We sell large radio-controlled vehicles to hobby drivers and clubs, and want a petrol-powered 1:5 monster truck for rough ground.
It is sold ready to run without a body shell, and will be jumped, rolled and driven into kerbs.

1. Volume: 300 trucks a year.
2. All four wheels are driven by the two-stroke twin that we already buy: 58 cc, 4 kW, 3.4 N m peak, 13,000 rpm, with its own starters. Its 54 mm centrifugal clutch grips from about 8,000 rpm. Around the crankshaft it has a 66 mm locating bore and four M5 holes on a 60 mm square. Its foot, 36 mm below the crankshaft, has two M5 holes 40 mm apart.
3. Top speed of at least 45 km/h, and a stop from 45 km/h within 15 m on dry tarmac.
4. No more than 900 mm long, 650 mm wide and 350 mm high.
5. No more than 25 kg without fuel, so that one person can lift it.
6. At rest, at least 70 mm clear under the frame. Wheel travel of at least 70 mm.
7. At least 20 degrees of steering each way. A blow on a front wheel must not break the steering servo.
8. Wheels must fit the 24 mm hexagon drive common on 1:5 cars.
9. At least 0.5 litre of fuel on board.
10. It runs in mud, sand and wet, with petrol and oil about.
11. Upside down, it should rest on guards and wheels, not on the engine.
12. The on-board supply is 7.4 V. The engine must stop if the radio signal or that supply fails, and also by a button on the truck.
13. The exhaust must be silenced for club tracks.

## Design

## What the numbers ask for

I size at the 25 kg limit. For the hubs I take a landing on one wheel at twice the truck's weight: 2 × 25 × 9.81 = 490 N.

With 215 mm tyres, 45 km/h is 1,110 rpm at the wheel, so the total reduction may be 11.7 at most. I choose 9.6, which gives 13,000 / 9.6 × 0.675 m × 60 = 55 km/h. At peak torque the wheels together get 3.4 × 9.6 = 33 N m, or about 8 N m each. If one axle is in the air, the other can take all of it, 16 N m a wheel. The driveline is sized for that.

## Where the engine goes, and how the drive gets down

| Choice | Taken | Alternative, and why it loses |
|---|---|---|
| Engine | Across the truck, behind the middle | Lengthwise saves a mitre pair, but with the clutch forward the pull cord faces the rear tower and silencer |
| Reduction to the centre line | Two spur pairs, 20:50 and 20:24 | One 3:1 pair over the 113 mm from crankshaft to cross shaft needs a wheel of 169 mm pitch diameter, which hangs 47 mm below the chassis |
| Front to rear | Solid shaft | A centre differential sends the torque to whichever axle is in the air |
| Suspension | Two arms at each wheel | A solid axle with this gear housing clears 71.5 mm, almost no slack, and adds the housing to the unsprung mass |
| Brake | One, on the main shaft | Brakes at the wheels need 3.2 times the total torque, and four sets of parts |

The 50-tooth wheel is 104 mm over its tips and clears the chassis floor by 11 mm. A 20-tooth mitre pair then turns the drive lengthwise, and 10:32 bevels drive each axle.

The solid shaft makes the tyres scrub in tight turns on tarmac. I accept that for loose ground, and it lets one brake hold all four wheels.

## Keeping gears in mesh on a flat plate

The chassis is a 4 mm plate, bent up 6 degrees at the nose to give caster. The cage joins the tops of the front and rear towers, so it also braces the plate.

The second spur pair spans two separate units, the gear plate and the gearbox. Each stands on two dowels, one in a hole and one in a slot that points at it. This fixes the 44 mm centre distance without asking for an exact dowel pitch. A ring in the engine's 66 mm bore and four piloted posts centre the clutch bell on the crankshaft.

The hardest-worked teeth are on the axle pinion. With one axle taking everything, 10.2 N m / 8.9 mm = 1.15 kN. Over a 7.4 mm face, with a form factor of 0.3, bending is about 290 MPa, so these gears are case-hardened.

The weakest shaft section is the differential's output shank: 7.96 mm, cross-drilled 2.6 mm. Its torsion modulus is about 72 mm³, so 16.3 N m gives 230 MPa before the hole's stress concentration, which about doubles it. Soft steel would yield there, so this piece is hardened through. Fatigue at the hole isn't covered by that: it has to be worked out for landings on the throttle, and the shank thickened if it falls short.

## Wheels, arms and shocks

Each shock strokes from 175 to 123 mm and swings the lower arm from -22.7 to +13.8 degrees. At the 126 mm outer pin that is 79 mm. With all four wheels at full bump, about 24 mm remains under the chassis, at the nose's bend.

Two shocks at each wheel stand 35 mm either side of the half shaft. A single one beside the shaft would twist the arm. The arms are 12 mm thick, which leaves 3 mm round the 6 mm hinge pins.

In the landing case the outer hub bearing, a 6901, carries 490 × 40 / 15 = 1.3 kN, against a static rating of about 1.4 kN. That is too little in hand on an assumed load. Harder landings on one wheel may dent it, and the same load sideways at the tread gives 490 × 107.5 / 15 = 3.5 kN, which is far over. Larger hub bearings, set further apart, must be designed before release. The arms, hinge pins and bumper still need a sum for hitting a kerb.

## Steering that gives way

The servo's 25 mm horn drives an equal arm on the bellcrank, so 45 degrees at the servo is 45 at the crank. The crank's 43 mm arm and the knuckle's 67 mm arm turn this into asin(43 × sin 45° / 67) = 27 degrees.

Scrubbing both front tyres at a standstill takes about 0.8 × 98 N × 56 mm = 4.4 N m, with two fifths of 25 kg on the front. A V-cam under a 375 N spring holds to 375 × tan 30° × 15 mm = 3.25 N m, which gives 3.25 × 67 / 43 = 5.1 N m at the knuckles. Friction on the cam adds to this, but the servo only stalls at 6.9 N m, so the cam should open first. A shoulder on the knuckle meets its carrier at 30 degrees. That is asin(67 × sin 30° / 43) = 51 degrees at the crank, or 51 + 45 = 96 with the servo held at the other lock; the saver goes solid after 37.

## Stopping

The servo pulls a 34 mm lever through a spring. At 37 N, the cam clamps two floating discs with an estimated 180 N after friction. Four faces then give 4 × 0.35 × 180 × 25.5 mm = 6.4 N m. At the tread that is 6.4 × 3.2 / 0.1075 = 190 N, or 7.6 m/s² at 25 kg: about 10 m from 45 km/h. The servo needs at most 37 N × 20 mm = 0.74 N m of its rated 1.2.

## Making 300 a year

| Pieces | Material | Process, and what it asks |
|---|---|---|
| Arms, hubs, housings, mounts, towers, gear cover | Aluminium 6061-T6 | Milled without moulds; inside corners of the arms are 3.5 mm or more |
| Chassis; guards, top plate | 6061-T6; 5052-H32 | Laser-cut and bent |
| Cage rails and hoop | 6061, hardened to T6 after bending | Bent soft: a 22 mm bend stretches the outside of a 10 mm rod by 5 / 22 = 23%, which would crack T6 |
| Spur gears; crowns, pinions, mitres | 16MnCr5 | Turned; hobbed or milled teeth; case-hardened |
| Side and planet gears, 3,600 a year | 16MnCr5 | Moulded from metal powder, then hardened and ground |
| Shafts, drive cups, axles | 42CrMo4 | Turned and milled |
| Shock bodies; rods; pistons | 7075-T6; stainless 303; acetal | Turned |
| Saver crank and arm | 7075-T6 | Milled, hard anodised for the sliding cam |
| Wheels, radio box; tank | PA6; HDPE | Injection moulded with draft; the tank is two welded halves |
| Tyres | Natural rubber | Pressed in tread segments |
| Bumper | PA12 | Sintered; its crossing bars would need slides in a mould |

Bought: engine, servos, radio, battery, sealed bearings, brake pads, boots, ball ends and fasteners.

## Leads and fuel lines

The pack feeds the receiver through a 10 A fuse and a switch; the servos and cut-off draw 8.1 A at most. Leads leave the radio box through a grommet under its lid. Feed and return hoses run along the cage, and a tee in each serves both carburettors.

## Building and reaching it

Gearbox, brake and axles go on the chassis first, trapping the centre shafts. Steering, arms, hubs and shocks follow, then the servo deck. Engine, gear plate and first gear pair go in as one unit, and come out as one once the cage, right side guard, exhaust coupling, throttle rod, hoses and leads are off. Exhaust, tail guard, tank, radio, cage, bumper, side guards and wheels finish the truck.

## Against the brief

| Need | Verdict |
|---|---|
| Four-wheel drive, given engine | Met |
| 45 km/h | Met by gearing: 55. The clutch slips up to 34 km/h; its heat is to be tested |
| Stop in 15 m | To be tested; about 10 m worked out |
| 900 × 650 × 350 mm | Met: 799 × 587 × 346; about 830 × 640 with the front wheels at full lock |
| 25 kg | Not shown yet: 20 kg planned, but about 23 by adding up the pieces, which leaves only 8% on an estimate; to be weighed before release, and lightened if it is over |
| 70 mm clearance | Met: 82 under the chassis, with the spring collars set for the truck's weighed mass; the outer ends of the front lower arms, beside the wheels, clear about 66 |
| 70 mm travel | Met: 79 |
| 20 degrees of steering | Met: about 27. At full droop and lock, the ball end clears the spring by an estimated 1 mm and the tyre clears the chassis by 2; to be tested |
| Servo survives a blow | Missed: the saver should open below its stall torque, which is to be tested, but a kerb can then drive it solid. A torsion-spring saver that gives 96 degrees each way below 6.9 N m has to be worked out; its spring needs more than the 26 mm between crank and top plate, so that plate must rise |
| 24 mm hexagon | Met |
| 0.5 litre | Met: about 0.6 |
| Mud, sand, wet | Missed in part: bearings are sealed and the half shafts booted. A web on the gear plate keeps stones from the back of the first spur pair, and its cover is aluminium, as petrol can crack PC. But the second spur pair and the centre shafts' cups are open to stones, and the slots in the half shafts' inner cups reach about 7 mm behind their boots. The second pair needs a closed aluminium cover, which also keeps fingers out and must come off before the engine. Boots that cover the slots of all these cups, and pass under the servo deck, have to be worked out. The electrics aren't proof against wet either: the radio box needs seals under its lid and switch, the starter socket a cap, and the servos a waterproof rating |
| Rests on guards | Met by geometry: with a hoop 45 mm lower, the plug caps would stand 5 mm above the cage. The hoop keeps the towers' 92 mm spacing, so its sides are 46 mm from the middle. From there a straight edge runs to a rear tyre's shoulder at full droop, 278 mm out and 166 mm lower. At the pull starter's grip, 145 mm out, it has come down 166 × 99 / 232 = 71 mm. The grip lies 79 mm down and clears it by 8; the left plug cap, outside the hoop, clears it by 22. The cage's strength in a roll is to be tested |
| 7.4 V, engine stop | Supply met. Cut-off and button each earth the magneto; failsafe to be tested on every truck |
| Silenced exhaust | Silencer with two baffles fitted; noise to be tested |

I haven't yet put the new saver, the second pair's cover, the boots, the larger hub bearings and the seals for the electrics into the model that follows. They hold up its release.

design.py (build123d, millimetres) builds the pieces and their assembly, and ends with product, the parts list, where each made piece names the folder of its shop programs. Its other words: bodies: what moves as one, the first standing still; joins: how the copies of a body hold; joints: a tree, each at 0 in the pose drawn; stops: copies that meet at the end of a range; loops: pins that close a linkage; couples: gears, screws, belts and cables; followers: pushed along until they touch; rolls: how it runs on the floor; springs: their two ends; cables: drawn only; order: each copy with the way it comes from, and how far; show: about six seconds of the product at work; along: threaded on before the wire is fixed; bends: pressed aside as the other moves; yearly: how many are made in a year; spec: the ratings, loads, sizes and flows of such a product; drives: what moves each axis. Part 1 of 5:

FILE: design.py
"""1:5 four-wheel-drive monster truck in billet aluminium, with a twin-cylinder petrol engine. x right, y forward, z up."""
import functools
from collections import defaultdict
from contextlib import contextmanager
from math import acos, asin, atan2, cos, degrees, hypot, pi, radians, sin, sqrt, tan

from build123d import *


# ---------------------------------------------------------------- sizes
# Chassis
DATUM = 4  # heights are measured from this far above the ground, where the springs hold the truck
CHASSIS_Z, CHASSIS_T = 78, 4
FLOOR = CHASSIS_Z + CHASSIS_T
KICK, KICK_Y, KICK_R = 6, 190, 16  # the nose is bent up, which gives the caster
REAR_Y, FRONT_Y, GEARBOX_Y, LINE_Z = -272, 274, -36, 118  # the front axle is measured along the nose
GUARD_X, GUARD_T, GUARD_BEND = 131, 2.5, 94
GUARD_SCREW, GUARD_SCREWS = ("button", 4, 8), [(137.5, 158 - 86 * k) for k in range(5)]

# Wheels
TYRE_R, TYRE_WALL, TREAD_ROWS, CHEVRON = 107.5, 2.2, 30, 25
RIM_R, RIM_LIP, RIM_HALF, WHEEL_OFFSET = 73.5, 77, 54, 56
HEX_AF, HEX_FACE, DISC_T, NUT_L = 24, 62, 4, 15  # 24 mm hexagon drive of 1:5 wheels
NUT_RING = 2.6  # room for the O-ring that grips the axle and locks the nut
REAR_TOE = 3

# Gear housings, about the centre of the differential; the pinion lies on +y
CASE_LEFT, CASE_RIGHT, CASE_HALF, CASE_TOP, CASE_BORE = -19, 26, 38, 38, 67
CASE_BOTTOM = FLOOR - LINE_Z
CASE_SCREWS = [(x, y) for x in (-10, 10) for y in (-30, 30)]
COVER_SCREWS = [(y, z) for y in (-32, 32) for z in (-19, 19)]
DIFF_BEARING, SHIM_T = 17, 0.3  # shims behind the gears and bearings set each bevel mesh
CARRIER_D, CARRIER_SCREW, PINION_BEARINGS = 30, 19, (34.5, 56)  # a 6000 right behind the teeth, and a 6900
DIFF_D, DIFF_SQUARE, DIFF_FLOOR, GASKET_T, CROSS_PIN_L, SIDE_PIN_X = 46, 29, 11.2, 0.5, 34.5, 9.6
DIFF_SCREWS = [(y, z) for y in (-14, 14) for z in (-14, 14)]

# Gearbox, about the apex of its mitre gears; the cross shaft lies on +y, the cover on -x
GEARBOX_SEAM, GEARBOX_END, GEARBOX_HALF, GEARBOX_TOP, GEARBOX_LID_T = -26, 33, 30, 32, 2
GEARBOX_SCREWS = [(x, y) for x in (-18, 18) for y in (-15, 15)]
GEARBOX_COVER_SCREWS, GEARBOX_DOWELS = [(y, z) for y in (-23, 23) for z in (-22, 22)], [(-18, 0), (18, 0)]
GEARBOX_BORE, MAIN_BEARING, CROSS_BORE, CROSS_SCREW, CROSS_BEARINGS = 50, 24, 44, 27, (24, 56)

# Gears
BEVEL_M, CROWN_Z, PINION_Z, PINION_SHIFT, MITRE_Z = 2, 32, 10, 0.4, 20
DIFF_M, SIDE_Z, PLANET_Z = 1.5, 16, 10
PINION_PIN, MAIN_PIN = 67.5, 36.5
SPUR_M, SPUR_W, SMALL_Z, BIG_Z, SECOND_Z, BACKLASH = 2, 12, 20, 50, 24, 0.2
CRANK = (-136, 170)
PLATE_X, PLATE_T, POST_PITCH, ENGINE_FACE, RING_FACE = 78, 14, 30, 54, 62
ENGINE_PILOT, POST_PILOT, PILOT_L = 66, 9, 3  # these centre the bell on the crankshaft
INNER_GEARS, OUTER_GEARS = 65, 93

# Shafts
BALL_D, CUP_D, CUP_BORE, CUP_DEPTH, SLOT_W, SLOT_DEPTH = 17, 25, 17.2, 18.5, 5.3, 16
OUTPUT_MOUTH, PINION_MOUTH, MAIN_MOUTH, MAIN_BALL, PINION_BALL = 47.5, 93, 67, 57, 83
OUTPUT_D, OUTPUT_NECK = 7.96, DIFF_BEARING + 7.15
HALF_SHAFT, SHAFT_D = 135, 9
HUB_BEARINGS, HEX_PIN = (13, 28), 43
SEAT_6900, SEAT_6901, SEAT_6902, SEAT_6000, SEAT_6001 = 21.99, 23.99, 27.99, 25.99, 27.99  # K7
JOURNAL_6900, JOURNAL_6901, JOURNAL_6902, HUB_SEAT, CUP_SEAT = 10.01, 12.01, 15.01, 11.98, 9.98  # k6, and sliding seats for gears, hubs and cups
DOWEL_TIGHT, DOWEL_SLIP, DOWEL_DEPTH, DOWEL_FLOAT = 3.98, 4.03, 7, 1  # of two dowels one stands in a hole, the other in a slot that points at it

# Suspension, in the plane of an axle
LOWER_PIN, UPPER_PIN, SHOCK_TOP = (35, -25), (35, 44), (68, 106)
LOWER_ARM, UPPER_ARM, ARM_T, SHOCK_ON_ARM, SHOCK_Y = 126, 110, 12, 93, 35
HUB_PIN, HUB_BALL, HUB_HALF = (-15, -31), 41, 20  # about the centre of the outer joint
MOUNT_SCREW, MOUNT_T, TOP_MOUNT_Z, TOWER_T, TOWER_SCREWS = 26, 9, 50, 8, (-28, 28)
PLAY = 0.15  # each side of an eye or lug
BUSH_D, BUSH_NECK, BUSH_L, EYE_T = 8, 6.3, 10, 6
SHOCK_LONG, SHOCK_SHORT, SHOCK_BORE, SHOCK_FLOOR, SHOCK_END, ROD_D = 175, 123, 16, 79, 90, 5  # the front sags by a quarter of its travel, the rear by a third
SPRING_BORE, SPRING_FITTED, SPRING_FREE, SEAT_AT, ROD_END_L = 23, 92, 118, 26, 23.5
FRONT_WIRE, REAR_WIRE = 2, 2.2  # 26 N and 37 N at ride height, as the rear axle carries three fifths

# Steering, brake and throttle
CRANK_POST, CRANK_Z, SAVER_Z, CRANK_T, CRANK_FRONT, CRANK_REAR, SAVER_ARM = (42, 171), 133, 142, 6, 43, 22, 25
POST_D, SAVER_TUBE, VEE_ANGLE, VEE_DEPTH, VEE_R, SAVER_LIFT = 8, 12.5, 30, 5.6, 15, 5.2
STEERING_BALL = (-10, 67, 20)
LOCK, SHOULDER_Y, SHOULDER_T, SHOULDER_HALF = 30, 24, 4, 19.5  # at full lock a shoulder on the inner wheel's knuckle meets its carrier
DECK_Z, DECK_T, HORN_TOP, SMALL_HORN = 125, 3, 20, 20
DECK_POSTS = [(-60, 133), (42, 133), (-15, 46), (42, 46)]
STEERING_SERVO, BRAKE_SERVO = (-42, 103), (25.5, 88)
BIG_SERVO, SMALL_SERVO = (66, 30, 43, 16), (40, 20, 28, 10)  # giant and standard cases: length, width, depth under the lugs, shaft from the end
THROTTLE_SERVO, THROTTLE_SHAFT, THROTTLE_IDLE = (-69, -45, 112), (-85, 212), -15
DISC_D, BRAKE_DISC_T, DISC_HEX, BRAKE_Y, GUIDE_X, GUIDE_Z, GUIDE_L = 64, 2.5, 27, 2, 25, 25.5, 20
PAD_PLATE, MIDDLE_PLATE, LINING, PAD_GAP = 3, 2, 1.5, 0.2
CAM_R, CAM_FLAT, BRAKE_LEVER, BRAKE_STROKE = 5.97, 2, 34, 38
BRAKE_SPRING_BORE, BRAKE_WIRE, BRAKE_SPRING_L = 4.4, 1, 28

# Engine dress and exhaust
CYLINDERS, HEAD_TOP, HEAD_BACK, HEAD_FRONT, HEAD_SKIRT = (-63, 1), 256, -172, -100, 228.5
HEAD_SCREW, HEAD_SCREWS = ("cap", 4, 10), [x + side * 20 for x in CYLINDERS for side in (-1, 1)]
FAN_LEFT, FAN_RIGHT, FAN_SCREWS, PLUG_TURNS = -118, -88.5, [(-160, 240), (-112, 240)], (-100, -10)
BUTTON = (-104, -135)
PIPE_D, PIPE_Z, MANIFOLD_BACK, FLANGE_Y, FLANGE_SCREW, COUPLER_Y = 18, 206, -209, -229, 18, -268
MANIFOLD_SCREWS = [(-36, 221), (-36, 191)]
SILENCER, SILENCER_D, SILENCER_WALL, SILENCER_HALF, OUTLET_X, OUTLET_DIP, BAND_X = (-360, 142), 55, 2, 98, 84, 40, 40
ENGINE_FOOT, ENGINE_FOOT_Z = [(-60, CRANK[0] - 20), (-60, CRANK[0] + 20)], 134

# Cage and guards
CAGE_X, CAGE_D, CAGE_BEND, RAIL_ON_TOWER, HOOP_ON_TOWER = 46, 10, 22, 101, 94
RAIL_KNEE_Y, RAIL_RISE, CAGE_BARS, HOOP_SCREW = 46, 45.5, (80, -39, -75), 15
HOOP_FOOT_Y, HOOP_KNEE = -228, (-192, 335)  # so high that a straight edge from the hoop to a hanging wheel clears the engine
TAIL_BAR_X, TAIL_HOOP_X, TAIL_T, TAIL_Y, TAIL_BEAM_Z, TAIL_BAR_Z = 36, 52, 8, -412, 155, 230
TAIL_RODS, TAIL_SCREWS = ((-356, 211), (-411, 130)), (-350, -372)
BUMPER_SCREWS, SKID_T = [(-25, 61), (25, 61)], 8

# Tank and radio box
TANK_X, TANK_BACK, TANK_FRONT, TANK_TOP, TANK_WALL, NECK_Y, NECK_D, NECK_TOP = 88, 2, 150, 166, 2, 28, 34, 182
TANK_INNER, TANK_OUTER, TANK_ROUND, TANK_STEP, GROMMET = 55, 125, 7, 12, (104, 92)
HOSE_D, TEES, VENT_WAY = 5, [(-31, 138, 203), (-19, 152, 209)], (0.45, -1, 0)
TANK_SEAM, TANK_LUGS, TANK_LUG_T = 112, [(84.5, -6), (104, 158)], 4
NECK_PITCH, NECK_THREAD, CAP_SEAL_T, CAP_LIFT = 4.5, 8.5, 1.5, 1.25
BOX_AT, BOX_W, BOX_L, BOX_H, BOX_WALL = (-97.5, 77), 50, 160, 52, 2
BOX_SCREWS, LID_SCREWS, AERIAL, SWITCH_Y = (-68, 68), [(-15, -82), (15, -82), (-15, 82), (5, 82)], (-6, 70), -52
STARTER_SOCKET, SOCKET_SCREWS = (-116, -36), (-13, 13)

# ---------------------------------------------------------------- places worked out from the sizes
AXES = {"x": Vector(1, 0, 0), "y": Vector(0, 1, 0), "z": Vector(0, 0, 1)}


def way(direction):
    """A direction given as "+x", "-z" and so on, or as a vector."""
    if isinstance(direction, str):
        return AXES[direction[-1]] * (-1 if direction[0] == "-" else 1)
    return Vector(direction).normalized()


def at(origin, z="+z", x=None):
    """The place whose z axis points along z."""
    return Location(Plane(Vector(origin), z_dir=way(z), x_dir=way(x) if x is not None else None))


def point(place, *xyz):
    return (place * Pos(*xyz)).position


def arrow(place, direction):
    return point(place, way(direction)) - place.position


def meeting(a, ra, b, rb):
    """Where two circles cross, on the left of the line from a to b."""
    span = hypot(b[0] - a[0], b[1] - a[1])
    turn = atan2(b[1] - a[1], b[0] - a[0]) + acos((ra**2 + span**2 - rb**2) / (2 * ra * span))
    return a[0] + ra * cos(turn), a[1] + ra * sin(turn)


def arm_angle(shock_length):
    x, z = meeting(LOWER_PIN, SHOCK_ON_ARM, SHOCK_TOP, shock_length)
    toward = degrees(atan2(SHOCK_TOP[1] - LOWER_PIN[1], SHOCK_TOP[0] - LOWER_PIN[0]))
    return 2 * toward - degrees(atan2(z - LOWER_PIN[1], x - LOWER_PIN[0])) % 360


WORLD = Location()
NOSE = Pos(0, KICK_Y, FLOOR + KICK_R) * Rot(KICK, 0, 0) * Pos(0, FRONT_Y - KICK_Y, LINE_Z - FLOOR - KICK_R)
FRONT, REAR = NOSE * Rot(0, 0, 180), Pos(0, REAR_Y, LINE_Z)
GEARBOX = Pos(0, GEARBOX_Y, LINE_Z) * Rot(0, 0, -90)
LAYSHAFT = meeting(CRANK, SPUR_M * (SMALL_Z + BIG_Z) / 2, (GEARBOX_Y, LINE_Z), SPUR_M * (SMALL_Z + SECOND_Z) / 2)
ENGINE_POSTS = [(CRANK[0] + y, CRANK[1] + z) for y in (-POST_PITCH, POST_PITCH) for z in (-POST_PITCH, POST_PITCH)]
SUNK_POST, CAP_POSTS = ENGINE_POSTS[2], ENGINE_POSTS[:2] + ENGINE_POSTS[3:]  # the spur wheel runs over one of the four screws
GEAR_COVER_SCREWS, PLATE_FEET, PLATE_DOWELS = [(CRANK[0] + y, CRANK[1] + z) for y, z in ((16, 33), (-31, 12), (-31, -12))], (-150, -108), (-140, -118)
BRAKE_FEET, THROTTLE_FEET = [(37.5, 13), (37.5, 28)], (-60, -10)
PAD_T, MIDDLE_T = PAD_PLATE + LINING, MIDDLE_PLATE + 2 * LINING
DISCS = [BRAKE_Y + PAD_T + PAD_GAP + k * (BRAKE_DISC_T + MIDDLE_T + 2 * PAD_GAP) for k in range(2)]  # their rear faces
CAM_Y, BRAKE_ROD_X = DISCS[1] + BRAKE_DISC_T + PAD_GAP + PAD_T + CAM_FLAT, BRAKE_SERVO[0] + SMALL_HORN
BRAKE_TURN = degrees(acos(CAM_FLAT / CAM_R) - acos((CAM_FLAT + 4 * PAD_GAP) / CAM_R))  # the linings bite here, with four fifths of the cam's lift left for wear
REAR_SHAFT = GEARBOX_Y - MAIN_BALL - REAR_Y - PINION_BALL
FRONT_SHAFT = round(point(FRONT, 0, PINION_BALL, 0).Y - GEARBOX_Y - MAIN_BALL, 1)
TOP_PLATE_T, TOP_PLATE_R, TOP_PLATE_BEND = 3, 3, 76
TOP_PLATE = Pos(point(FRONT, 0, TOP_PLATE_BEND, TOP_MOUNT_Z + TOP_PLATE_T + TOP_PLATE_R) - Vector(0, 0, TOP_PLATE_T + TOP_PLATE_R))
POST_TOP = TOP_PLATE.position.Z
RAIL_START = point(FRONT, 0, TOWER_T / 2, RAIL_ON_TOWER)
RAIL_KNEE = RAIL_START - Vector(0, 1, tan(radians(KICK))) * (RAIL_START.Y - RAIL_KNEE_Y)
RAIL_UP = Vector(0, -cos(radians(RAIL_RISE)), sin(radians(RAIL_RISE)))


def on_rail(y):
    """The point of a cage rail's centre line at y."""
    if y > RAIL_KNEE_Y:
        return RAIL_KNEE + Vector(0, 1, tan(radians(KICK))) * (y - RAIL_KNEE_Y)
    return RAIL_KNEE + RAIL_UP * ((y - RAIL_KNEE_Y) / RAIL_UP.Y)


HOOP_TOP = on_rail(CAGE_BARS[-1]) + RAIL_UP * CAGE_D
OUTLET_WAY = Vector(0, -cos(radians(OUTLET_DIP)), -sin(radians(OUTLET_DIP)))

# ---------------------------------------------------------------- sketches and features
PITCH = {3: 0.5, 4: 0.7, 5: 0.8, 6: 1, 12: 1.75}
CLEAR = {3: 3.4, 4: 4.5, 5: 5.5}
SINK = 2.24  # head of an ISO 10642 screw, in diameters
POINT = tan(radians(31))  # a 118 degree drill
PLANES = {"x": Plane.YZ, "y": Plane.XZ, "z": Plane.XY}
pieces, makers, features = {}, {}, defaultdict(dict)
building = [""]


def path(corners, closed=False):
    """A line through corners (point, size): a positive size rounds the corner, a negative one chamfers it."""
    runs = []
    for k, (here, size) in enumerate(corners):
        if not size:
            runs.append([here])
            continue
        back, on = (corners[k - 1][0] - here).normalized(), (corners[(k + 1) % len(corners)][0] - here).normalized()
        half = acos(back.dot(on)) / 2
        reach = size / tan(half) if size > 0 else -size
        middle = [here + (back + on).normalized() * (size / sin(half) - size)] if size > 0 else []
        runs.append([here + back * reach, *middle, here + on * reach])
    edges = []
    for run, following in zip(runs, runs[1:] + (runs[:1] if closed else [None])):
        if len(run) > 1:
            edges.append(Edge.make_three_point_arc(*run) if len(run) == 3 else Edge.make_line(*run))
        if following and (following[0] - run[-1]).length > 1e-6:
            edges.append(Edge.make_line(run[-1], following[0]))
    return Wire(edges)


def outline(*corners):
    """A sketch through corners (u, v) or (u, v, size)."""
    return Face(path([(Vector(c[0], c[1]), c[2] if len(c) > 2 else 0) for c in corners], closed=True))


def across_u(*corners):
    """A sketch and its mirror image at -u."""
    return outline(*corners, *[(-c[0], *c[1:]) for c in reversed(corners) if c[0]])


def across_v(*corners):
    """A sketch and its mirror image at -v."""
    return outline(*corners, *[(c[0], -c[1], *c[2:]) for c in reversed(corners) if c[1]])


def rect(u0, u1, v0, v1, size=0):
    return outline((u0, v0, size), (u1, v0, size), (u1, v1, size), (u0, v1, size))


def disc(d, u=0, v=0):
    return Face(Wire.make_circle(d / 2, Plane((u, v, 0))))


def hexagon(flats, size=0):
    return outline(*[(flats / sqrt(3) * cos(k * pi / 3), flats / sqrt(3) * sin(k * pi / 3), size) for k in range(6)])


def belt(*wheels):
    """A sketch wrapped anticlockwise round circles (u, v, radius); a negative radius is a hollow."""
    spans = []
    for a, b in zip(wheels, wheels[1:] + wheels[:1]):
        normal = atan2(b[1] - a[1], b[0] - a[0]) - acos((a[2] - b[2]) / hypot(b[0] - a[0], b[1] - a[1]))
        spans.append([Vector(w[0] + w[2] * cos(normal), w[1] + w[2] * sin(normal)) for w in (a, b)])
    edges = []
    for (start, end), following in zip(spans, spans[1:] + spans[:1]):
        edges += [Edge.make_line(start, end), Edge.make_tangent_arc(end, end - start, following[0])]
    return Face(Wire(edges))


def slot(u0, v0, u1, v1, width):
    return belt((u0, v0, width / 2), (u1, v1, width / 2))


def pad(axis, sketch, start, end, mode=Mode.ADD, taper=0):
    """Extrudes one sketch or several along an axis. Sketches lie in (y, z), (x, z) or (x, y)."""
    faces = [Pos(AXES[axis] * start) * (PLANES[axis] * face) for face in (sketch if isinstance(sketch, list) else [sketch])]
    if taper:
        faces = [face if face.normal_at().dot(AXES[axis]) * (end - start) > 0 else -face for face in faces]
        return extrude(faces, abs(end - start), taper=taper, mode=mode)
    return extrude(faces, end - start, dir=AXES[axis], mode=mode)


def pocket(axis, sketch, start, end, taper=0):
    pad(axis, sketch, start, end, Mode.SUBTRACT, taper)


def trim(axis, sketch, start, end):
    pad(axis, sketch, start, end, Mode.INTERSECT)


def turned(*profile, place=WORLD, mode=Mode.ADD):
    """Revolves a profile of corners (radius, height) about the z axis of a place."""
    section = outline(*profile)
    features[building[-1]].setdefault("profile", section)
    return revolve(place * (Plane.XZ * section), Axis(place.position, arrow(place, "+z")), mode=mode)


def tube(outer, inner, start, end, edge=0, place=WORLD):
    turned((inner / 2, start, edge if inner else 0), (outer / 2, start, edge), (outer / 2, end, edge), (inner / 2, end, edge if inner else 0), place=place)


def bent(d, points, radius, wall=0, closed=False):
    """Rod or tube bent through points."""
    line = path([(Vector(p), radius if closed or 0 < k < len(points) - 1 else 0) for k, p in enumerate(points)], closed)
    section = Face(Wire.make_circle(d / 2), [Wire.make_circle(d / 2 - wall)] if wall else [])
    features[building[-1]].update(bent=dict(d=d, points=points, radius=radius, wall=wall))
    sweep(Plane(line @ 0, z_dir=line % 0) * section, line)


def k_factor(t, radius):
    return 0.38 if radius <= t else 0.43 if radius <= 3 * t else 0.5


def allowance(t, angle, radius):
    return radians(angle) * (radius + t * k_factor(t, radius))


def sheet(flat, t, start=None, angle=0, radius=0):
    """A sheet cut to the flat outline; from y = start on it is bent up by angle."""
    features[building[-1]].update(sheet=dict(flat=flat, t=t, start=start, angle=angle, radius=radius))
    if start is None:
        return pad("z", flat, 0, t)
    end, hinge = start + allowance(t, angle, radius), Axis((0, start, t + radius), (1, 0, 0))
    pad("z", list((flat & rect(-999, 999, -999, start)).faces()), 0, t)
    for strip in (flat & rect(-999, 999, start, end)).faces():
        box = strip.bounding_box()
        revolve(Pos(0, start) * (Plane.XZ * rect(box.min.X, box.max.X, 0, t)), hinge, angle)
    for flange in (flat & rect(-999, 999, end, 999)).faces():
        add(Solid.extrude(Pos(0, start - end) * flange, (0, 0, t)).rotate(hinge, angle))


def holes(d, points, along, depth, **how):
    """Drilled holes, full size to depth. tap: thread size, over tap_depth; sink: countersink diameter; ream: True."""
    record = features[building[-1]]
    record.setdefault("blank", BuildPart._get_context().part)
    wall = [(d / 2, 0)]
    if "tap" in how:
        wall = [(how["tap"] / 2, 0), (how["tap"] / 2, how["tap_depth"]), (d / 2, how["tap_depth"])]
    if "sink" in how:
        wall = [(how["sink"] / 2, 0), (d / 2, (how["sink"] - d) / 2)]
    cutter = Solid.revolve(Plane.XZ * outline((0, 0), *wall, (d / 2, depth), (0, depth + d / 2 * POINT)), 360, Axis.Z)
    add([at(p, along) * cutter for p in points], mode=Mode.SUBTRACT)
    record.setdefault("holes", []).extend(dict(at=tuple(Vector(p)), along=tuple(way(along)), d=d, depth=depth, **how) for p in points)


def tapped(size, points, along, depth):
    holes(round(size - PITCH[size], 2), points, along, depth + 2.5 * PITCH[size], tap=size, tap_depth=depth)


def tapped_through(size, points, along, thickness):
    tapped(size, points, along, thickness + 2.5 * PITCH[size])


def clearance(size, points, along, thickness):
    holes(CLEAR[size], points, along, thickness + 0.5)


def countersunk(size, points, along, thickness):
    holes(CLEAR[size], points, along, thickness + 0.5, sink=round(SINK * size + 0.05, 1))


def reamed(d, points, along, thickness):
    holes(d, points, along, thickness + 1, ream=True)


def dowel_slot(spot, hole, face):
    """A slot for the second dowel in a face that looks down. It fits across, and leaves the distance to the first dowel's hole free."""
    half = (Vector(hole) - Vector(spot)).normalized() * DOWEL_FLOAT / 2
    pocket("z", slot(spot[0] - half.X, spot[1] - half.Y, spot[0] + half.X, spot[1] + half.Y, DOWEL_SLIP), face, face + DOWEL_DEPTH)


def lead_in(d, points, along, size=0.5):
    """Chamfers the mouths of bores."""
    record = features[building[-1]]
    record.setdefault("blank", BuildPart._get_context().part)
    add([at(p, along) * Solid.make_cone(d / 2 + size, d / 2 - 0.1, size + 0.1) for p in points], mode=Mode.SUBTRACT)
    record.setdefault("lead_ins", []).extend(dict(at=tuple(Vector(p)), along=tuple(way(along)), d=d, size=size) for p in points)


def thread(d, start, end, pitch=None, male=False, **hand):
    return {"male": male, "d": d, "pitch": pitch or PITCH[d], "from": list(start), "to": list(end), **hand}


def threaded_holes(d, points, along, depth):
    """Tapped holes of a bought unit."""
    add([at(p, along) * Solid.make_cylinder(d / 2, depth) for p in points], mode=Mode.SUBTRACT)


def threads_at(d, points, along, depth):
    return [thread(d, p, Vector(p) + way(along) * depth) for p in points]


def listed(**entry):
    """Lists the piece that a make_ function builds."""
    def register(function):
        name = function.__name__[5:].replace("_", " ").capitalize()
        pieces[name] = entry if "bought" in entry else {"folder": function.__name__[5:], **entry}

        @functools.cache
        @functools.wraps(function)
        def make():
            building.append(function.__name__)
            return function()

        makers[name] = make
        return make
    return register


def made(material, finish, **more):
    return listed(material=material, finish=finish, **more)


def bought(name, finish, **more):
    return listed(bought=name, finish=finish, **more)


ALLOY, SHEET_ALLOY, SHAFT_STEEL, GEAR_STEEL = "aluminium 6061-T6", "aluminium 5052-H32", "alloy steel 42CrMo4", "case-hardening steel 16MnCr5"
BRIGHT, POLISHED, STAINLESS, BLACKENED, RED = "aluminium", "polished aluminium", "stainless steel", "blackened steel", "#b3141c anodised aluminium"
billet, steel = made(ALLOY, BRIGHT), made(SHAFT_STEEL, BLACKENED)


# ---------------------------------------------------------------- gears
def involute(angle):
    return tan(angle) - angle


def half_tooth(radius, teeth, module, shift, backlash):
    """Half the angle that a 20 degree involute tooth takes at a radius."""
    pitch_r, pressure = module * teeth / 2, radians(20)
    thickness = module * (pi / 2 + 2 * shift * tan(pressure)) - backlash
    return thickness / 2 / pitch_r + involute(pressure) - involute(acos(min(1, pitch_r * cos(pressure) / radius)))


def bevel_gaps(module, teeth, mate, shift, dedendum=1.2):
    """Cuts straight bevel teeth with round roots, whose cones meet at the origin; a gap lies on +x."""
    cone = atan2(teeth, mate)
    virtual = teeth / cos(cone)
    pitch_r, length = module * virtual / 2, module * teeth / 2 / sin(cone)

    def on_flank(height, side):
        turn = side * (pi / virtual - half_tooth(pitch_r + height, virtual, module, shift, 0.14)) / cos(cone)
        r, z = length * sin(cone) + height * cos(cone), length * cos(cone) - height * sin(cone)
        return Vector(r * cos(turn), r * sin(turn), z) / z

    root, foot, tip = ((shift + part) * module for part in (-dedendum, -0.85, 1.05))
    a, b = ([on_flank(h, side) for h in (foot, (foot + tip) / 2, tip)] for side in (1, -1))
    arcs = [Edge.make_three_point_arc(*arc) for arc in ((b[0], on_flank(root, 0), a[0]), a, (a[2], on_flank(tip + 0.3, 0), b[2]), b[::-1])]
    record = features[building[-1]]
    record.setdefault("blank", BuildPart._get_context().part)
    record.update(gap=arcs, teeth=teeth)
    cutter = Solid.make_loft([Wire(arcs).transform_geometry(Matrix([[s, 0, 0, 0], [0, s, 0, 0], [0, 0, s, 0]])) for s in (0.4 * length * cos(cone), 1.6 * length * cos(cone))], ruled=True)
    add([Rot(0, 0, 360 * k / teeth) * cutter for k in range(teeth)], mode=Mode.SUBTRACT)


def bevel_tip(module, teeth, mate, shift, part):
    """A point (radius, height) of the tip cone, at that part of the cone's length."""
    cone, height = atan2(teeth, mate), (shift + 0.85) * module
    return part * module * teeth / 2 + part * height * cos(cone), part * module * mate / 2 - part * height * sin(cone)


def bore_and_keyway(start, end):
    pocket("z", disc(12), start, end)
    pocket("z", rect(0, 7.8, -2, 2), start, end)  # keyway to DIN 6885


def spur_gear(teeth, lightening=0):
    """A keyed spur gear; a tooth lies on +x, and the hub stands 1 under the teeth."""
    root, base, pitch_r, tip = SPUR_M * (teeth / 2 - 1.25), SPUR_M * teeth / 2 * cos(radians(20)), SPUR_M * teeth / 2, SPUR_M * (teeth / 2 + 1)
    radii, edges = (max(root, base), pitch_r, tip), []
    polar = lambda r, turn: Vector(r * cos(turn), r * sin(turn))
    for k in range(teeth):
        middle, step = 2 * pi * k / teeth, 2 * pi / teeth
        half = [half_tooth(r, teeth, SPUR_M, 0, BACKLASH) for r in radii]
        up, down = ([polar(r, middle + side * h) for r, h in zip(radii, half)] for side in (-1, 1))
        edges += [Edge.make_three_point_arc(*up), Edge.make_three_point_arc(up[2], polar(tip, middle), down[2]), Edge.make_three_point_arc(*down[::-1])]
        floor = [polar(root, middle + turn) for turn in (half[0], step / 2, step - half[0])]
        edges.append(Edge.make_three_point_arc(*floor))
        if base > root:
            edges += [Edge.make_line(down[0], floor[0]), Edge.make_line(floor[2], polar(base, middle + step - half[0]))]
    with BuildPart() as p:
        pad("z", Face(Wire(edges)), 0, SPUR_W)
        pad("z", disc(15.5), -1, 0)
        bore_and_keyway(-1, SPUR_W)
        if lightening:
            pocket("z", (disc(2 * root - 13) - disc(22)).face(), 0, SPUR_W - 5.5)
            holes(20, [(*tuple(polar(28, 2 * pi * (k + 0.5) / lightening))[:2], SPUR_W) for k in range(lightening)], "-z", SPUR_W + 0.5)
    return p.part


gear = made(GEAR_STEEL, BLACKENED)


@gear
def make_spur_pinion():
    return spur_gear(SMALL_Z)


@gear
def make_spur_wheel():
    return spur_gear(BIG_Z, lightening=6)


@gear
def make_second_wheel():
    return spur_gear(SECOND_Z)


# Crown wheels, pinions and mitres are cut from steel and run in grease. The shop has no bevel generator, so their teeth are milled
CROWN, PINION, MITRE = (BEVEL_M, CROWN_Z, PINION_Z, -PINION_SHIFT), (BEVEL_M, PINION_Z, CROWN_Z, PINION_SHIFT), (BEVEL_M, MITRE_Z, MITRE_Z, 0)
CROWN_BACK, DIFF_SHOULDER, FINGER_TIP = DIFF_BEARING - 0.8, DIFF_BEARING - SHIM_T, 2.05
MITRE_TOE, MITRE_BACK = bevel_tip(*MITRE, 0.68)[1], MAIN_BEARING - SHIM_T
MITRE_KEY = (MITRE_TOE + MITRE_BACK) / 2


@gear
def make_crown_wheel():
    inner, outer = (bevel_tip(*CROWN, part) for part in (0.765, 1))
    spigot, end = DIFF_D / 2 + 0.05, DIFF_BEARING + 7
    with BuildPart() as p:
        turned((5.3, DIFF_FLOOR), (spigot, DIFF_FLOOR), (spigot, inner[1]), inner, outer, (outer[0], CROWN_BACK), (9, CROWN_BACK), (9, DIFF_SHOULDER),
               (JOURNAL_6902 / 2, DIFF_SHOULDER), (JOURNAL_6902 / 2, end, -0.4), (4, end), (4, DIFF_FLOOR + 1.7), (5.3, DIFF_FLOOR + 1.7))
        bevel_gaps(*CROWN, 1.02)
        pad("z", [Rot(0, 0, 90 * k) * rect(15, 18, -1.9, 1.9, 1.2) for k in range(4)], DIFF_FLOOR, FINGER_TIP)  # fingers that hold the cross pins down in the cup
        countersunk(3, [(y, z, CROWN_BACK) for y, z in DIFF_SCREWS], "-z", 5)
    return p.part


PINION_BACK, PINION_JOURNAL_END = PINION_BEARINGS[0] - SHIM_T, PINION_BEARINGS[1] + 6


@gear
def make_bevel_pinion():
    inner, outer = (bevel_tip(*PINION, part) for part in (0.78, 1))
    heel, end = 32.2, PINION_MOUTH - CUP_DEPTH
    with BuildPart() as p:
        turned((0, inner[1]), inner, outer, (outer[0], heel), (7, heel), (7, PINION_BACK), (JOURNAL_6900 / 2, PINION_BACK), (JOURNAL_6900 / 2, PINION_JOURNAL_END - 0.2),
               (CUP_SEAT / 2, PINION_JOURNAL_END), (CUP_SEAT / 2, end, -0.5), (0, end))
        bevel_gaps(*PINION, 1.15)
        reamed(DOWEL_TIGHT, [(5.2, 0, PINION_PIN)], "-x", 10.4)
    return p.part


@gear
def make_mitre_gear():
    inner, outer = (bevel_tip(*MITRE, part) for part in (0.68, 1))
    heel, boss = 21, MITRE_BACK - 0.5
    with BuildPart() as p:
        turned((6, MITRE_TOE), inner, outer, (outer[0], heel), (17, heel), (17, boss), (8.5, boss), (8.5, MITRE_BACK), (6, MITRE_BACK))
        bore_and_keyway(MITRE_TOE, MITRE_BACK)
        bevel_gaps(*MITRE, 1.05)
    return p.part


# The gears inside a differential are moulded from metal powder, where a large maker would press and sinter them
@gear
def make_side_gear():
    inner, outer = (bevel_tip(DIFF_M, SIDE_Z, PLANET_Z, -0.25, part) for part in (0.7, 1))
    with BuildPart() as p:
        turned((4, 5.8), (7.4, 5.8), inner, outer, (outer[0] + 0.08, DIFF_FLOOR - 0.15), (4, DIFF_FLOOR - 0.15))
        pocket("z", Rot(0, 0, 45) * rect(-6.3, 6.3, -1.32, 1.32), SIDE_PIN_X - 1.35, DIFF_FLOOR)  # keeps the loose drive pin in
        bevel_gaps(DIFF_M, SIDE_Z, PLANET_Z, -0.25)
    return p.part


@gear
def make_planet_gear():
    inner, outer = (bevel_tip(DIFF_M, PLANET_Z, SIDE_Z, 0.25, part) for part in (0.7, 1))
    with BuildPart() as p:
        turned((2.08, inner[1]), inner, outer, (outer[0] + 0.04, 13.6), (2.08, 13.6))
        bevel_gaps(DIFF_M, PLANET_Z, SIDE_Z, 0.25)
    return p.part


# ---------------------------------------------------------------- differentials and gear housings
def diff_room():
    half = DIFF_SQUARE / 2
    return [rect(-half, half, -half, half, 9), slot(-16.5, 0, 16.5, 0, 4.2), slot(0, -16.5, 0, 16.5, 4.2)]


@billet
def make_diff_cup():
    rim = 0.8 * GASKET_T - DIFF_FLOOR  # the gasket is squeezed by a fifth
    with BuildPart() as p:
        turned((0, rim), (DIFF_D / 2, rim, -0.4), (DIFF_D / 2, 15.5, -1), (9, 15.5), (9, DIFF_SHOULDER), (JOURNAL_6902 / 2, DIFF_SHOULDER), (JOURNAL_6902 / 2, DIFF_BEARING + 7, -0.4), (0, DIFF_BEARING + 7))
        room, *pin_slots = diff_room()
        pocket("z", room, rim, DIFF_FLOOR)
        pocket("z", pin_slots, rim, 2)
        pocket("z", disc(10.6), DIFF_FLOOR, DIFF_FLOOR + 1.7)  # O-ring 8 x 1.5
        reamed(8, [(0, 0, DIFF_FLOOR + 1.7)], "+z", 11.1)
        tapped(3, [(y, z, rim) for y, z in DIFF_SCREWS], "+z", 7.5)
    return p.part


@made("rubber NBR", "black rubber")
def make_diff_gasket():
    with BuildPart() as p:
        sheet((disc(DIFF_D) - diff_room() - [disc(3.2, *spot) for spot in DIFF_SCREWS]).face(), GASKET_T)
    return p.part


@steel
def make_cross_pin():
    with BuildPart() as p:
        tube(4, 0, -CROSS_PIN_L / 2, CROSS_PIN_L / 2, -0.3)
        pocket("x", rect(0, 3, -2.05, 2.05), -3, 3)  # half lap
    return p.part


def case_outline():
    return across_u((CASE_HALF, CASE_BOTTOM, 2), (CASE_HALF, CASE_TOP, 3))


@billet
def make_gear_housing():
    with BuildPart() as p:
        pad("x", case_outline(), CASE_LEFT, CASE_RIGHT)
        pocket("x", disc(CASE_BORE), CASE_LEFT, DIFF_BEARING - 0.5)
        pocket("x", disc(SEAT_6902), DIFF_BEARING - 0.5, DIFF_BEARING + 7)
        pocket("x", disc(26), DIFF_BEARING + 7, CASE_RIGHT)
        pocket("y", disc(CARRIER_D), 29, CASE_HALF)
        lead_in(CASE_BORE, [(CASE_LEFT, 0, 0)], "+x")
        lead_in(SEAT_6902, [(DIFF_BEARING - 0.5, 0, 0)], "+x")
        lead_in(CARRIER_D, [(0, CASE_HALF, 0)], "-y")
        tapped(4, [(CASE_LEFT, y, z) for y, z in COVER_SCREWS], "+x", 10.5)
        tapped(4, [(x, y, CASE_TOP) for x, y in CASE_SCREWS], "-z", 11.2)
        tapped(5, [(x, y, CASE_BOTTOM) for x, y in CASE_SCREWS], "+z", 9.3)
        tapped_through(4, [(0, CASE_HALF, z) for z in (-CARRIER_SCREW, CARRIER_SCREW)], "-y", 12)
    return p.part


def bearing_cover(plan, seam, bore, bearing, screws):
    """A cover on -x with a spigot, and a 6902 behind a lip."""
    face = -bearing - 9
    with BuildPart() as p:
        pad("x", plan, face, seam)
        pad("x", disc(bore - 0.06), seam, -bearing)
        pocket("x", disc(SEAT_6902), -bearing - 7, -bearing)
        pocket("x", disc(26), face, -bearing - 7)
        lead_in(SEAT_6902, [(-bearing, 0, 0)], "-x")
        countersunk(4, [(face, y, z) for y, z in screws], "+x", seam - face)
    return p.part


@billet
def make_housing_cover():
    return bearing_cover(case_outline(), CASE_LEFT, CASE_BORE, DIFF_BEARING, COVER_SCREWS)


@billet
def make_pinion_carrier():
    (start, far), flange = PINION_BEARINGS, CASE_HALF + 5
    near, large, small = start + 8, SEAT_6000 / 2, SEAT_6900 / 2
    with BuildPart() as p:
        turned((large, start, -0.4), (CARRIER_D / 2 - 0.02, start, -0.5), (CARRIER_D / 2 - 0.02, CASE_HALF), (23, CASE_HALF, -0.4), (23, flange, -0.4), (15, flange), (14, flange + 3),
               (14, far + 6, -0.5), (small, far + 6, -0.4), (small, far), (9.5, far), (9.5, near), (large, near))
        clearance(4, [(0, y, flange) for y in (-CARRIER_SCREW, CARRIER_SCREW)], "-z", 5)
    return p.part


def gearbox_outline():
    return across_u((GEARBOX_HALF, CASE_BOTTOM, 2), (GEARBOX_HALF, GEARBOX_TOP, 3))


@billet
def make_gearbox_housing():
    floor = MAIN_BEARING - 0.5
    with BuildPart() as p:
        pad("x", gearbox_outline(), GEARBOX_SEAM, GEARBOX_END)
        pocket("x", disc(GEARBOX_BORE), GEARBOX_SEAM, floor)
        pocket("x", disc(SEAT_6902), floor, MAIN_BEARING + 7)
        pocket("x", disc(26), MAIN_BEARING + 7, GEARBOX_END)
        pocket("y", disc(CROSS_BORE), 11, GEARBOX_HALF)
        pocket("z", rect(-11, 11, -9, 9, 5.5), 22, GEARBOX_TOP)  # for grease, and to see the mesh
        dowel_slot(*GEARBOX_DOWELS, CASE_BOTTOM)
        lead_in(GEARBOX_BORE, [(GEARBOX_SEAM, 0, 0)], "+x")
        lead_in(SEAT_6902, [(floor, 0, 0)], "+x")
        lead_in(CROSS_BORE, [(0, GEARBOX_HALF, 0)], "-y")
        tapped(4, [(GEARBOX_SEAM, y, z) for y, z in GEARBOX_COVER_SCREWS], "+x", 10.5)
        tapped(4, [(x, y, GEARBOX_TOP) for x, y in GEARBOX_SCREWS], "-z", 7.2)
        tapped(5, [(x, y, CASE_BOTTOM) for x, y in GEARBOX_SCREWS], "+z", 9.3)
        tapped(5, [(0, GEARBOX_HALF, z) for z in (-CROSS_SCREW, CROSS_SCREW)], "-y", 12.3)
        reamed(DOWEL_SLIP, [(*GEARBOX_DOWELS[1], CASE_BOTTOM)], "+z", DOWEL_DEPTH - 1)
    return p.part


@billet
def make_gearbox_cover():
    return bearing_cover(gearbox_outline(), GEARBOX_SEAM, GEARBOX_BORE, MAIN_BEARING, GEARBOX_COVER_SCREWS)


@made(SHEET_ALLOY, "#2a2b2e anodised aluminium")
def make_gearbox_lid():
    with BuildPart() as p:
        sheet((rect(-25, 25, -22, 22, 5) - [disc(CLEAR[4], *spot) for spot in GEARBOX_SCREWS]).face(), GEARBOX_LID_T)
    return p.part


@billet
def make_cross_carrier():
    (start, far), r, spigot, flange = CROSS_BEARINGS, SEAT_6001 / 2, CROSS_BORE / 2 - 0.02, GEARBOX_HALF + 5
    with BuildPart() as p:
        turned((r, start, -0.4), (spigot, start, -0.5), (spigot, GEARBOX_HALF), (32, GEARBOX_HALF, -0.4), (32, flange, -0.4), (16.5, flange), (16.5, far + 8, -0.5),
               (r, far + 8, -0.4), (r, far), (12.5, far), (12.5, start + 8), (r, start + 8))
        clearance(5, [(0, y, flange) for y in (-CROSS_SCREW, CROSS_SCREW)], "-z", 5)
    return p.part


# ---------------------------------------------------------------- shafts
def socket(mouth):
    """The corners of a dogbone's cup, from its rim inward."""
    return (CUP_D / 2, mouth, -0.8), (CUP_BORE / 2, mouth, -0.5), (CUP_BORE / 2, mouth - CUP_DEPTH)


def drive_slots(mouth):
    pocket("y", rect(-SLOT_W / 2, SLOT_W / 2, mouth - SLOT_DEPTH, mouth), -CUP_D, CUP_D)


def keyway(middle):
    pocket("x", slot(0, middle - 3, 0, middle + 3, 4), 3.5, 7)  # key 4 x 4 x 10 to DIN 6885


@steel
def make_output_cup():
    with BuildPart() as p:
        turned((0, 6), (OUTPUT_D / 2, 6, -0.6), (OUTPUT_D / 2, OUTPUT_NECK), (7, OUTPUT_NECK), (7, CASE_RIGHT + 0.5), (CUP_D / 2, CASE_RIGHT + 0.5, -0.8), *socket(OUTPUT_MOUTH), (0, OUTPUT_MOUTH - CUP_DEPTH))
        drive_slots(OUTPUT_MOUTH)
        holes(2.6, [point(Rot(0, 0, 45), 4, 0, SIDE_PIN_X)], (-1, -1, 0), 9)  # the drive pin slips in with tweezers
    return p.part


@steel
def make_pinion_cup():
    start, hub = PINION_JOURNAL_END, 9
    with BuildPart() as p:
        turned((5, start, -0.3), (6.75, start), (6.75, start + 1), (hub, start + 1, -0.4), (hub, 71.5), (CUP_D / 2, 71.5, -0.8), *socket(PINION_MOUTH), (5, PINION_MOUTH - CUP_DEPTH))
        drive_slots(PINION_MOUTH)
        holes(4.1, [(0, hub, PINION_PIN)], "-y", 2 * hub + 1)
    return p.part


HEX_START, HEX_END = DISCS[0] - GEARBOX_Y - 1.7, DISCS[1] - GEARBOX_Y + BRAKE_DISC_T + 1.4


@steel
def make_main_cup():
    start, shoulder, hub = MAIN_BEARING + 0.2, MAIN_BEARING + 7, 9.25
    with BuildPart() as p:
        turned((5, start, -0.3), (JOURNAL_6902 / 2, start, -0.4), (JOURNAL_6902 / 2, shoulder), (hub, shoulder), (hub, HEX_START), (15.7, HEX_START), (15.7, HEX_END), (CUP_D / 2, HEX_END),
               *socket(MAIN_MOUTH), (5, MAIN_MOUTH - CUP_DEPTH))
        drive_slots(MAIN_MOUTH)
        pocket("z", (disc(34) - hexagon(DISC_HEX)).face(), HEX_START, HEX_END)  # the brake discs float here
        holes(4.1, [(0, hub, MAIN_PIN)], "-y", 2 * hub + 1)
    return p.part


@steel
def make_main_shaft():
    """One shoulder holds the mitre on the front bearing, the other stands on the rear bearing."""
    end, cup, seat, collar = MAIN_MOUTH - CUP_DEPTH, CUP_SEAT / 2, HUB_SEAT / 2, -MAIN_BEARING
    with BuildPart() as p:
        turned((0, -end), (cup, -end, -0.5), (cup, collar), (8.5, collar), (8.5, collar + 3), (7.5, collar + 4), (7.5, MITRE_TOE), (seat, MITRE_TOE), (seat, MAIN_BEARING, -0.2),
               (cup, MAIN_BEARING), (cup, end, -0.5), (0, end))
        keyway(MITRE_KEY)
        reamed(DOWEL_TIGHT, [(0, 5, z) for z in (-MAIN_PIN, MAIN_PIN)], "-y", 10)
    return p.part


def journal_6901(start, end):
    """The corners of a bearing journal between two sliding seats."""
    return (HUB_SEAT / 2, start), (JOURNAL_6901 / 2, start + 0.2), (JOURNAL_6901 / 2, end - 0.2), (HUB_SEAT / 2, end)


def keyed_shaft(start, end, journal, keys):
    """A gear at each end; the end screws clamp gears, inner rings and spacer together."""
    with BuildPart() as p:
        turned((0, start), (HUB_SEAT / 2, start, -0.4), *journal_6901(*journal), (HUB_SEAT / 2, end, -0.4), (0, end))
        for middle in keys:
            keyway(middle)
        tapped(5, [(0, 0, start)], "+z", 10)
        tapped(5, [(0, 0, end)], "-z", 10)
    return p.part


@steel
def make_cross_shaft():
    return keyed_shaft(MITRE_TOE + 0.3, INNER_GEARS + SPUR_W - 0.3, (CROSS_BEARINGS[0], CROSS_BEARINGS[1] + 8), (MITRE_KEY + 0.4, INNER_GEARS + 5.5))


def ring_spacer(start, end):
    """It stands between two inner rings, and carries a screw's force past the balls."""
    with BuildPart() as p:
        tube(15.5, 12.1, start, end, -0.2)
    return p.part


@steel
def make_cross_spacer():
    return ring_spacer(CROSS_BEARINGS[0] + 8, CROSS_BEARINGS[1])


@steel
def make_plate_spacer():
    return ring_spacer(PLATE_X + 6, PLATE_X + PLATE_T - 6)


@steel
def make_layshaft():
    return keyed_shaft(INNER_GEARS + 0.3, OUTER_GEARS + SPUR_W - 0.3, (PLATE_X, PLATE_X + PLATE_T), (INNER_GEARS + 6.5, OUTER_GEARS + 5.5))


@steel
def make_clutch_bell():
    end = OUTER_GEARS + SPUR_W - 0.3
    with BuildPart() as p:
        turned((0, 71), (27, 71), (27, 52, -0.5), (29, 52, -0.3), (29, 74, -1), (7.75, 74), (7.75, PLATE_X), (JOURNAL_6901 / 2, PLATE_X),
               *journal_6901(PLATE_X, PLATE_X + PLATE_T)[2:], (HUB_SEAT / 2, end, -0.4), (0, end))  # 54 mm clutch
        keyway(OUTER_GEARS + 5.5)
        tapped(5, [(0, 0, end)], "-z", 10)
    return p.part


def dogbone(length):
    """A shaft with a ball at z = 0 and another at z = length."""
    r, neck, blend, flat = BALL_D / 2, SHAFT_D / 2, 2.5, 8
    meets = asin((neck + blend) / (r + blend))  # where ball and blend meet, seen from the axis
    on_ball = lambda turn: Vector(r * sin(turn), r * cos(turn))
    centre = Vector(neck + blend, (r + blend) * cos(meets))
    arcs = [[on_ball(turn) for turn in turns] for turns in ((acos(-flat / r), 2, pi / 2), (pi / 2, 1, meets))]
    arcs.append([on_ball(meets), centre - Vector(sin(1.2), cos(1.2)) * blend, centre - Vector(blend, 0)])
    arcs += [[Vector(p.X, length - p.Y) for p in reversed(arc)] for arc in reversed(arcs)]
    ends = path([(p, 0) for p in (arcs[-1][2], Vector(0, length + flat), Vector(0, -flat), arcs[0][0])]).edges()
    profile = Face(Wire([*(Edge.make_three_point_arc(*arc) for arc in arcs), Edge.make_line(arcs[2][2], arcs[3][0]), *ends]))
    features[building[-1]].update(profile=profile)
    revolve(Plane.XZ * profile, Axis.Z)


@made(SHAFT_STEEL, "nickel")
def make_half_shaft():
    with BuildPart() as p:
        dogbone(HALF_SHAFT)
        pocket("y", rect(-2.2, 2.2, -9, 7.2), -BALL_D, BALL_D)  # the joint's pin swings here
        reamed(8, [(CUP_BORE / 2, 0, 0)], "-x", CUP_BORE)
        reamed(4.98, [(CUP_BORE / 2, 0, HALF_SHAFT)], "-x", CUP_BORE)
    return p.part


def centre_shaft(length):
    with BuildPart() as p:
        dogbone(length)
        reamed(4.98, [(0, CUP_BORE / 2, z) for z in (0, length)], "-y", CUP_BORE)
    return p.part


@steel
def make_rear_centre_shaft():
    return centre_shaft(REAR_SHAFT)


@steel
def make_front_centre_shaft():
    return centre_shaft(FRONT_SHAFT)


@steel
def make_joint_barrel():
    with BuildPart() as p:
        tube(7.95, 0, -6, 6, -0.4)
        reamed(4.03, [(0, 4, 0)], "-y", 8)
    return p.part


AXLE_END = HEX_FACE + DISC_T + NUT_L


@made(SHAFT_STEEL, BLACKENED, threads=[thread(12, (0, 0, HEX_FACE + 3), (0, 0, AXLE_END), male=True)])
def make_stub_axle():
    with BuildPart() as p:
        turned((0, 9), (CUP_BORE / 2, 9), (CUP_BORE / 2, -4.5, -1), (CUP_D / 2, -4.5, -0.8), (CUP_D / 2, 11.5, -0.8), (7.75, 11.5), (7.75, HUB_BEARINGS[0]),
               (JOURNAL_6901 / 2, HUB_BEARINGS[0]), *journal_6901(0, HUB_BEARINGS[1] + 6)[2:], (HUB_SEAT / 2, AXLE_END, -1.2), (0, AXLE_END))
        reamed(3.98, [(0, CUP_D / 2, 0)], "-y", CUP_D)
        reamed(3.98, [(0, 6, HEX_PIN)], "-y", 12)
    return p.part


@bought("ribbed rubber drive shaft boot 25 to 9", "black rubber", material="rubber", grams=4)
def make_boot():
    ribs = [(15, 5), (14.6, 7), (15, 9), (14.6, 11), (13.4, 14), (11.4, 16), (12, 18), (9.6, 20), (10.2, 22), (7.8, 24), (8.4, 26), (6, 28), (6, 32)]
    with BuildPart() as p:
        turned((CUP_D / 2 - 0.1, -0.8), (14.2, -1.5), *ribs, (SHAFT_D / 2 - 0.3, 32), (SHAFT_D / 2 - 0.3, 28), (10.5, 15), (13.7, 11), (13.7, 4), (CUP_D / 2 - 0.1, 0.5))
    return p.part

# ---------------------------------------------------------------- gear plate and brake
@billet
def make_gear_plate():
    (y, z), (ly, lz), half = CRANK, LAYSHAFT, POST_PITCH + 8
    face, middle = PLATE_X + PLATE_T, PLATE_X + PLATE_T / 2
    with BuildPart() as p:
        pad("x", outline((y - half, z + half, 6), (y - half, z - half, 6), (y - 22, z - half, 7), (y - 22, FLOOR), (y + half, FLOOR), (y + half, lz - 19, 7),
                         (ly + 19, lz - 19, 18), (ly + 19, lz + 19, 18), (y + half, lz + 19, 7), (y + half, z + half, 6)), PLATE_X, face)
        pocket("x", rect(y - 8, y + 24, FLOOR + 18, z - half - 4, 7), PLATE_X, face)
        pad("x", disc(118, *LAYSHAFT), face - 2, face)  # a web that closes the back of the gear cover
        for spot in (CRANK, LAYSHAFT):  # two bearings 6901 on each shaft
            pocket("x", disc(21, *spot), PLATE_X, face)
            pocket("x", disc(SEAT_6901, *spot), PLATE_X, PLATE_X + 6)
            pocket("x", disc(SEAT_6901, *spot), face - 6, face)
        pocket("x", [disc(POST_PILOT, *spot) for spot in ENGINE_POSTS], PLATE_X, PLATE_X + PILOT_L + 0.3)
        dowel_slot(*[(middle, foot) for foot in PLATE_DOWELS], FLOOR)
        for x, along in ((PLATE_X, "+x"), (face, "-x")):
            lead_in(SEAT_6901, [(x, *CRANK), (x, *LAYSHAFT)], along)
        lead_in(POST_PILOT, [(PLATE_X, *spot) for spot in ENGINE_POSTS], "+x", 0.4)
        clearance(5, [(face, *spot) for spot in CAP_POSTS], "-x", PLATE_T)
        countersunk(5, [(face, *SUNK_POST)], "-x", PLATE_T)
        tapped_through(4, [(face, *spot) for spot in GEAR_COVER_SCREWS], "-x", PLATE_T)
        tapped(5, [(middle, foot, FLOOR) for foot in PLATE_FEET], "+z", 13.5)
        reamed(DOWEL_SLIP, [(middle, PLATE_DOWELS[1], FLOOR)], "+z", DOWEL_DEPTH - 1)
    return p.part


@billet
def make_engine_post():
    """One pilot is pressed into the gear plate, the other slips into the clutch ring."""
    length, tight, slip = PLATE_X - RING_FACE, POST_PILOT / 2 + 0.015, POST_PILOT / 2 - 0.015
    with BuildPart() as p:
        turned((2.75, -PILOT_L), (slip, -PILOT_L, -0.4), (slip, 0), (6, 0, -0.3), (6, length, -0.3), (tight, length), (tight, length + PILOT_L, -0.4), (2.75, length + PILOT_L))
    return p.part


@made(ALLOY, "#8a8c8f anodised aluminium")
def make_clutch_ring():
    (y, z), half = CRANK, POST_PITCH + 7
    with BuildPart() as p:
        pad("x", rect(y - half, y + half, z - half, z + half, 7), ENGINE_FACE, RING_FACE)
        pad("x", disc(ENGINE_PILOT - 0.04, y, z), ENGINE_FACE - PILOT_L, ENGINE_FACE)
        pocket("x", disc(61, y, z), ENGINE_FACE - PILOT_L, RING_FACE)
        pocket("x", [disc(POST_PILOT, *spot) for spot in ENGINE_POSTS], RING_FACE - PILOT_L - 0.3, RING_FACE)
        lead_in(POST_PILOT, [(RING_FACE, *spot) for spot in ENGINE_POSTS], "-x", 0.4)
        clearance(5, [(ENGINE_FACE, *spot) for spot in ENGINE_POSTS], "+x", RING_FACE - ENGINE_FACE)
    return p.part


@billet
def make_engine_mount():
    x, y = ENGINE_FOOT[0][0], CRANK[0]
    with BuildPart() as p:
        pad("x", rect(y - 27, y + 27, FLOOR, ENGINE_FOOT_Z, 1), x - 7, x + 7)
        pocket("x", rect(y - 13, y + 13, FLOOR + 7, ENGINE_FOOT_Z - 7, 7), x - 7, x + 7)
        clearance(5, [(*spot, FLOOR) for spot in ENGINE_FOOT], "+z", ENGINE_FOOT_Z - FLOOR)
    return p.part


GEAR_COVER_T, GEAR_COVER_H = 2, 20


def gear_cover_form(wall):
    """The inside of the gear cover, or with its wall the outside; x and y are the truck's y and z."""
    small, large, waist = 25, 54.5, 14
    upper, lower = meeting(CRANK, small + waist + 0.3, LAYSHAFT, large + waist + 0.3), meeting(LAYSHAFT, large + waist + 0.3, CRANK, small + waist + 0.3)
    with BuildPart() as p:
        pad("z", belt((*CRANK, small + wall), (*lower, wall - waist), (*LAYSHAFT, large + wall), (*upper, wall - waist)), 0, GEAR_COVER_H + wall, taper=3)
        fillet(p.edges().group_by(Axis.Z)[-1], 4 + wall)
    return p.part


@billet
def make_gear_cover():
    form, room = gear_cover_form(GEAR_COVER_T), gear_cover_form(0)
    with BuildPart() as p:
        pad("z", belt(*[(*spot, 7) for spot in GEAR_COVER_SCREWS], (*LAYSHAFT, 59), (*CAP_POSTS[-1], -5.5)), 0, GEAR_COVER_T)
        add(form)
        add(room, mode=Mode.SUBTRACT)
        clearance(4, [(*spot, GEAR_COVER_T) for spot in GEAR_COVER_SCREWS], "-z", GEAR_COVER_T)
    return p.part


@made("stainless steel 304", "steel")
def make_brake_disc():
    with BuildPart() as p:
        sheet((disc(DISC_D) - hexagon(DISC_HEX + 0.3)).face(), BRAKE_DISC_T)
    return p.part


PAD_INNER, PAD_OUTER = GUIDE_X - 7, GUIDE_X + 7


def lined_pad(plate, *linings):
    """A steel plate from y = 0, with linings that begin at the given y; x and z are measured from the main shaft."""
    with BuildPart() as p:
        pad("y", across_v((PAD_INNER, 18, 6), (GUIDE_X - 5, GUIDE_Z + 5, 4.5), (GUIDE_X + 5, GUIDE_Z + 5, 4.5), (PAD_OUTER, 18, 6)), 0, plate)
        for start in linings:
            pad("y", (rect(PAD_INNER, PAD_OUTER, -16, 16) & disc(DISC_D - 1)).face(), start, start + LINING)  # 387 mm2
        pocket("y", [disc(5.2, GUIDE_X, z) for z in (-GUIDE_Z, GUIDE_Z)], 0, plate)
    return p.part


@bought("brake pad for 1:5 cars, sintered lining on a steel plate", "steel", material="mild steel S235")
def make_brake_pad():
    return lined_pad(PAD_PLATE, PAD_PLATE)


@bought("double brake pad for 1:5 cars, sintered linings on a steel plate", "steel", material="mild steel S235")
def make_middle_pad():
    return lined_pad(MIDDLE_PLATE, -LINING, MIDDLE_PLATE)


@bought("shoulder screw 5 x 20 x M4, hardened", BLACKENED, material=SHAFT_STEEL, threads=[thread(4, (0, 0, -GUIDE_L), (0, 0, -GUIDE_L - 8), male=True)])
def make_guide_screw():
    with BuildPart() as p:
        turned((0, 4), (4.5, 4, -0.4), (4.5, 0), (2.49, 0), (2.49, -GUIDE_L), (2, -GUIDE_L), (2, -GUIDE_L - 8, -0.4), (0, -GUIDE_L - 8))
        pocket("z", hexagon(2.5), 2, 4)
    return p.part


LEVER_T, LEVER_EYE = 7, 3
CAM_START, CAM_SHOULDER, CAM_END = PAD_INNER + 1, PAD_OUTER + 1.5, BRAKE_ROD_X + LEVER_T / 2
CALIPER_FACE = BRAKE_Y + GUIDE_L


@billet
def make_brake_block():
    side, front, top, cheek = CAM_END - LEVER_T - 0.1, CAM_Y + 9.5, LINE_Z + GUIDE_Z + 5, LINE_Z + 9
    with BuildPart() as p:
        pad("x", outline((8, FLOOR), (front, FLOOR), (front, top, 3), (CALIPER_FACE, top), (CALIPER_FACE, cheek), (CAM_Y - 8, cheek, 4), (CAM_Y - 8, 106, 8), (8, 96, 4)), CAM_START, side)
        pocket("x", [rect(0, CALIPER_FACE, FLOOR, top), disc(12, CAM_Y, LINE_Z)], CAM_START, CAM_SHOULDER + 0.1)
        pocket("x", rect(0, front, cheek, top), PAD_OUTER - 1, side)
        reamed(8, [(CAM_SHOULDER + 0.1, CAM_Y, LINE_Z)], "+x", side - CAM_SHOULDER + 1)
        tapped_through(4, [(GUIDE_X, CALIPER_FACE, LINE_Z + z) for z in (-GUIDE_Z, GUIDE_Z)], "+y", front - CALIPER_FACE)
        tapped(4, [(*spot, FLOOR) for spot in BRAKE_FEET], "+z", 9.2)
    return p.part


CAM_JOURNAL = 7.96
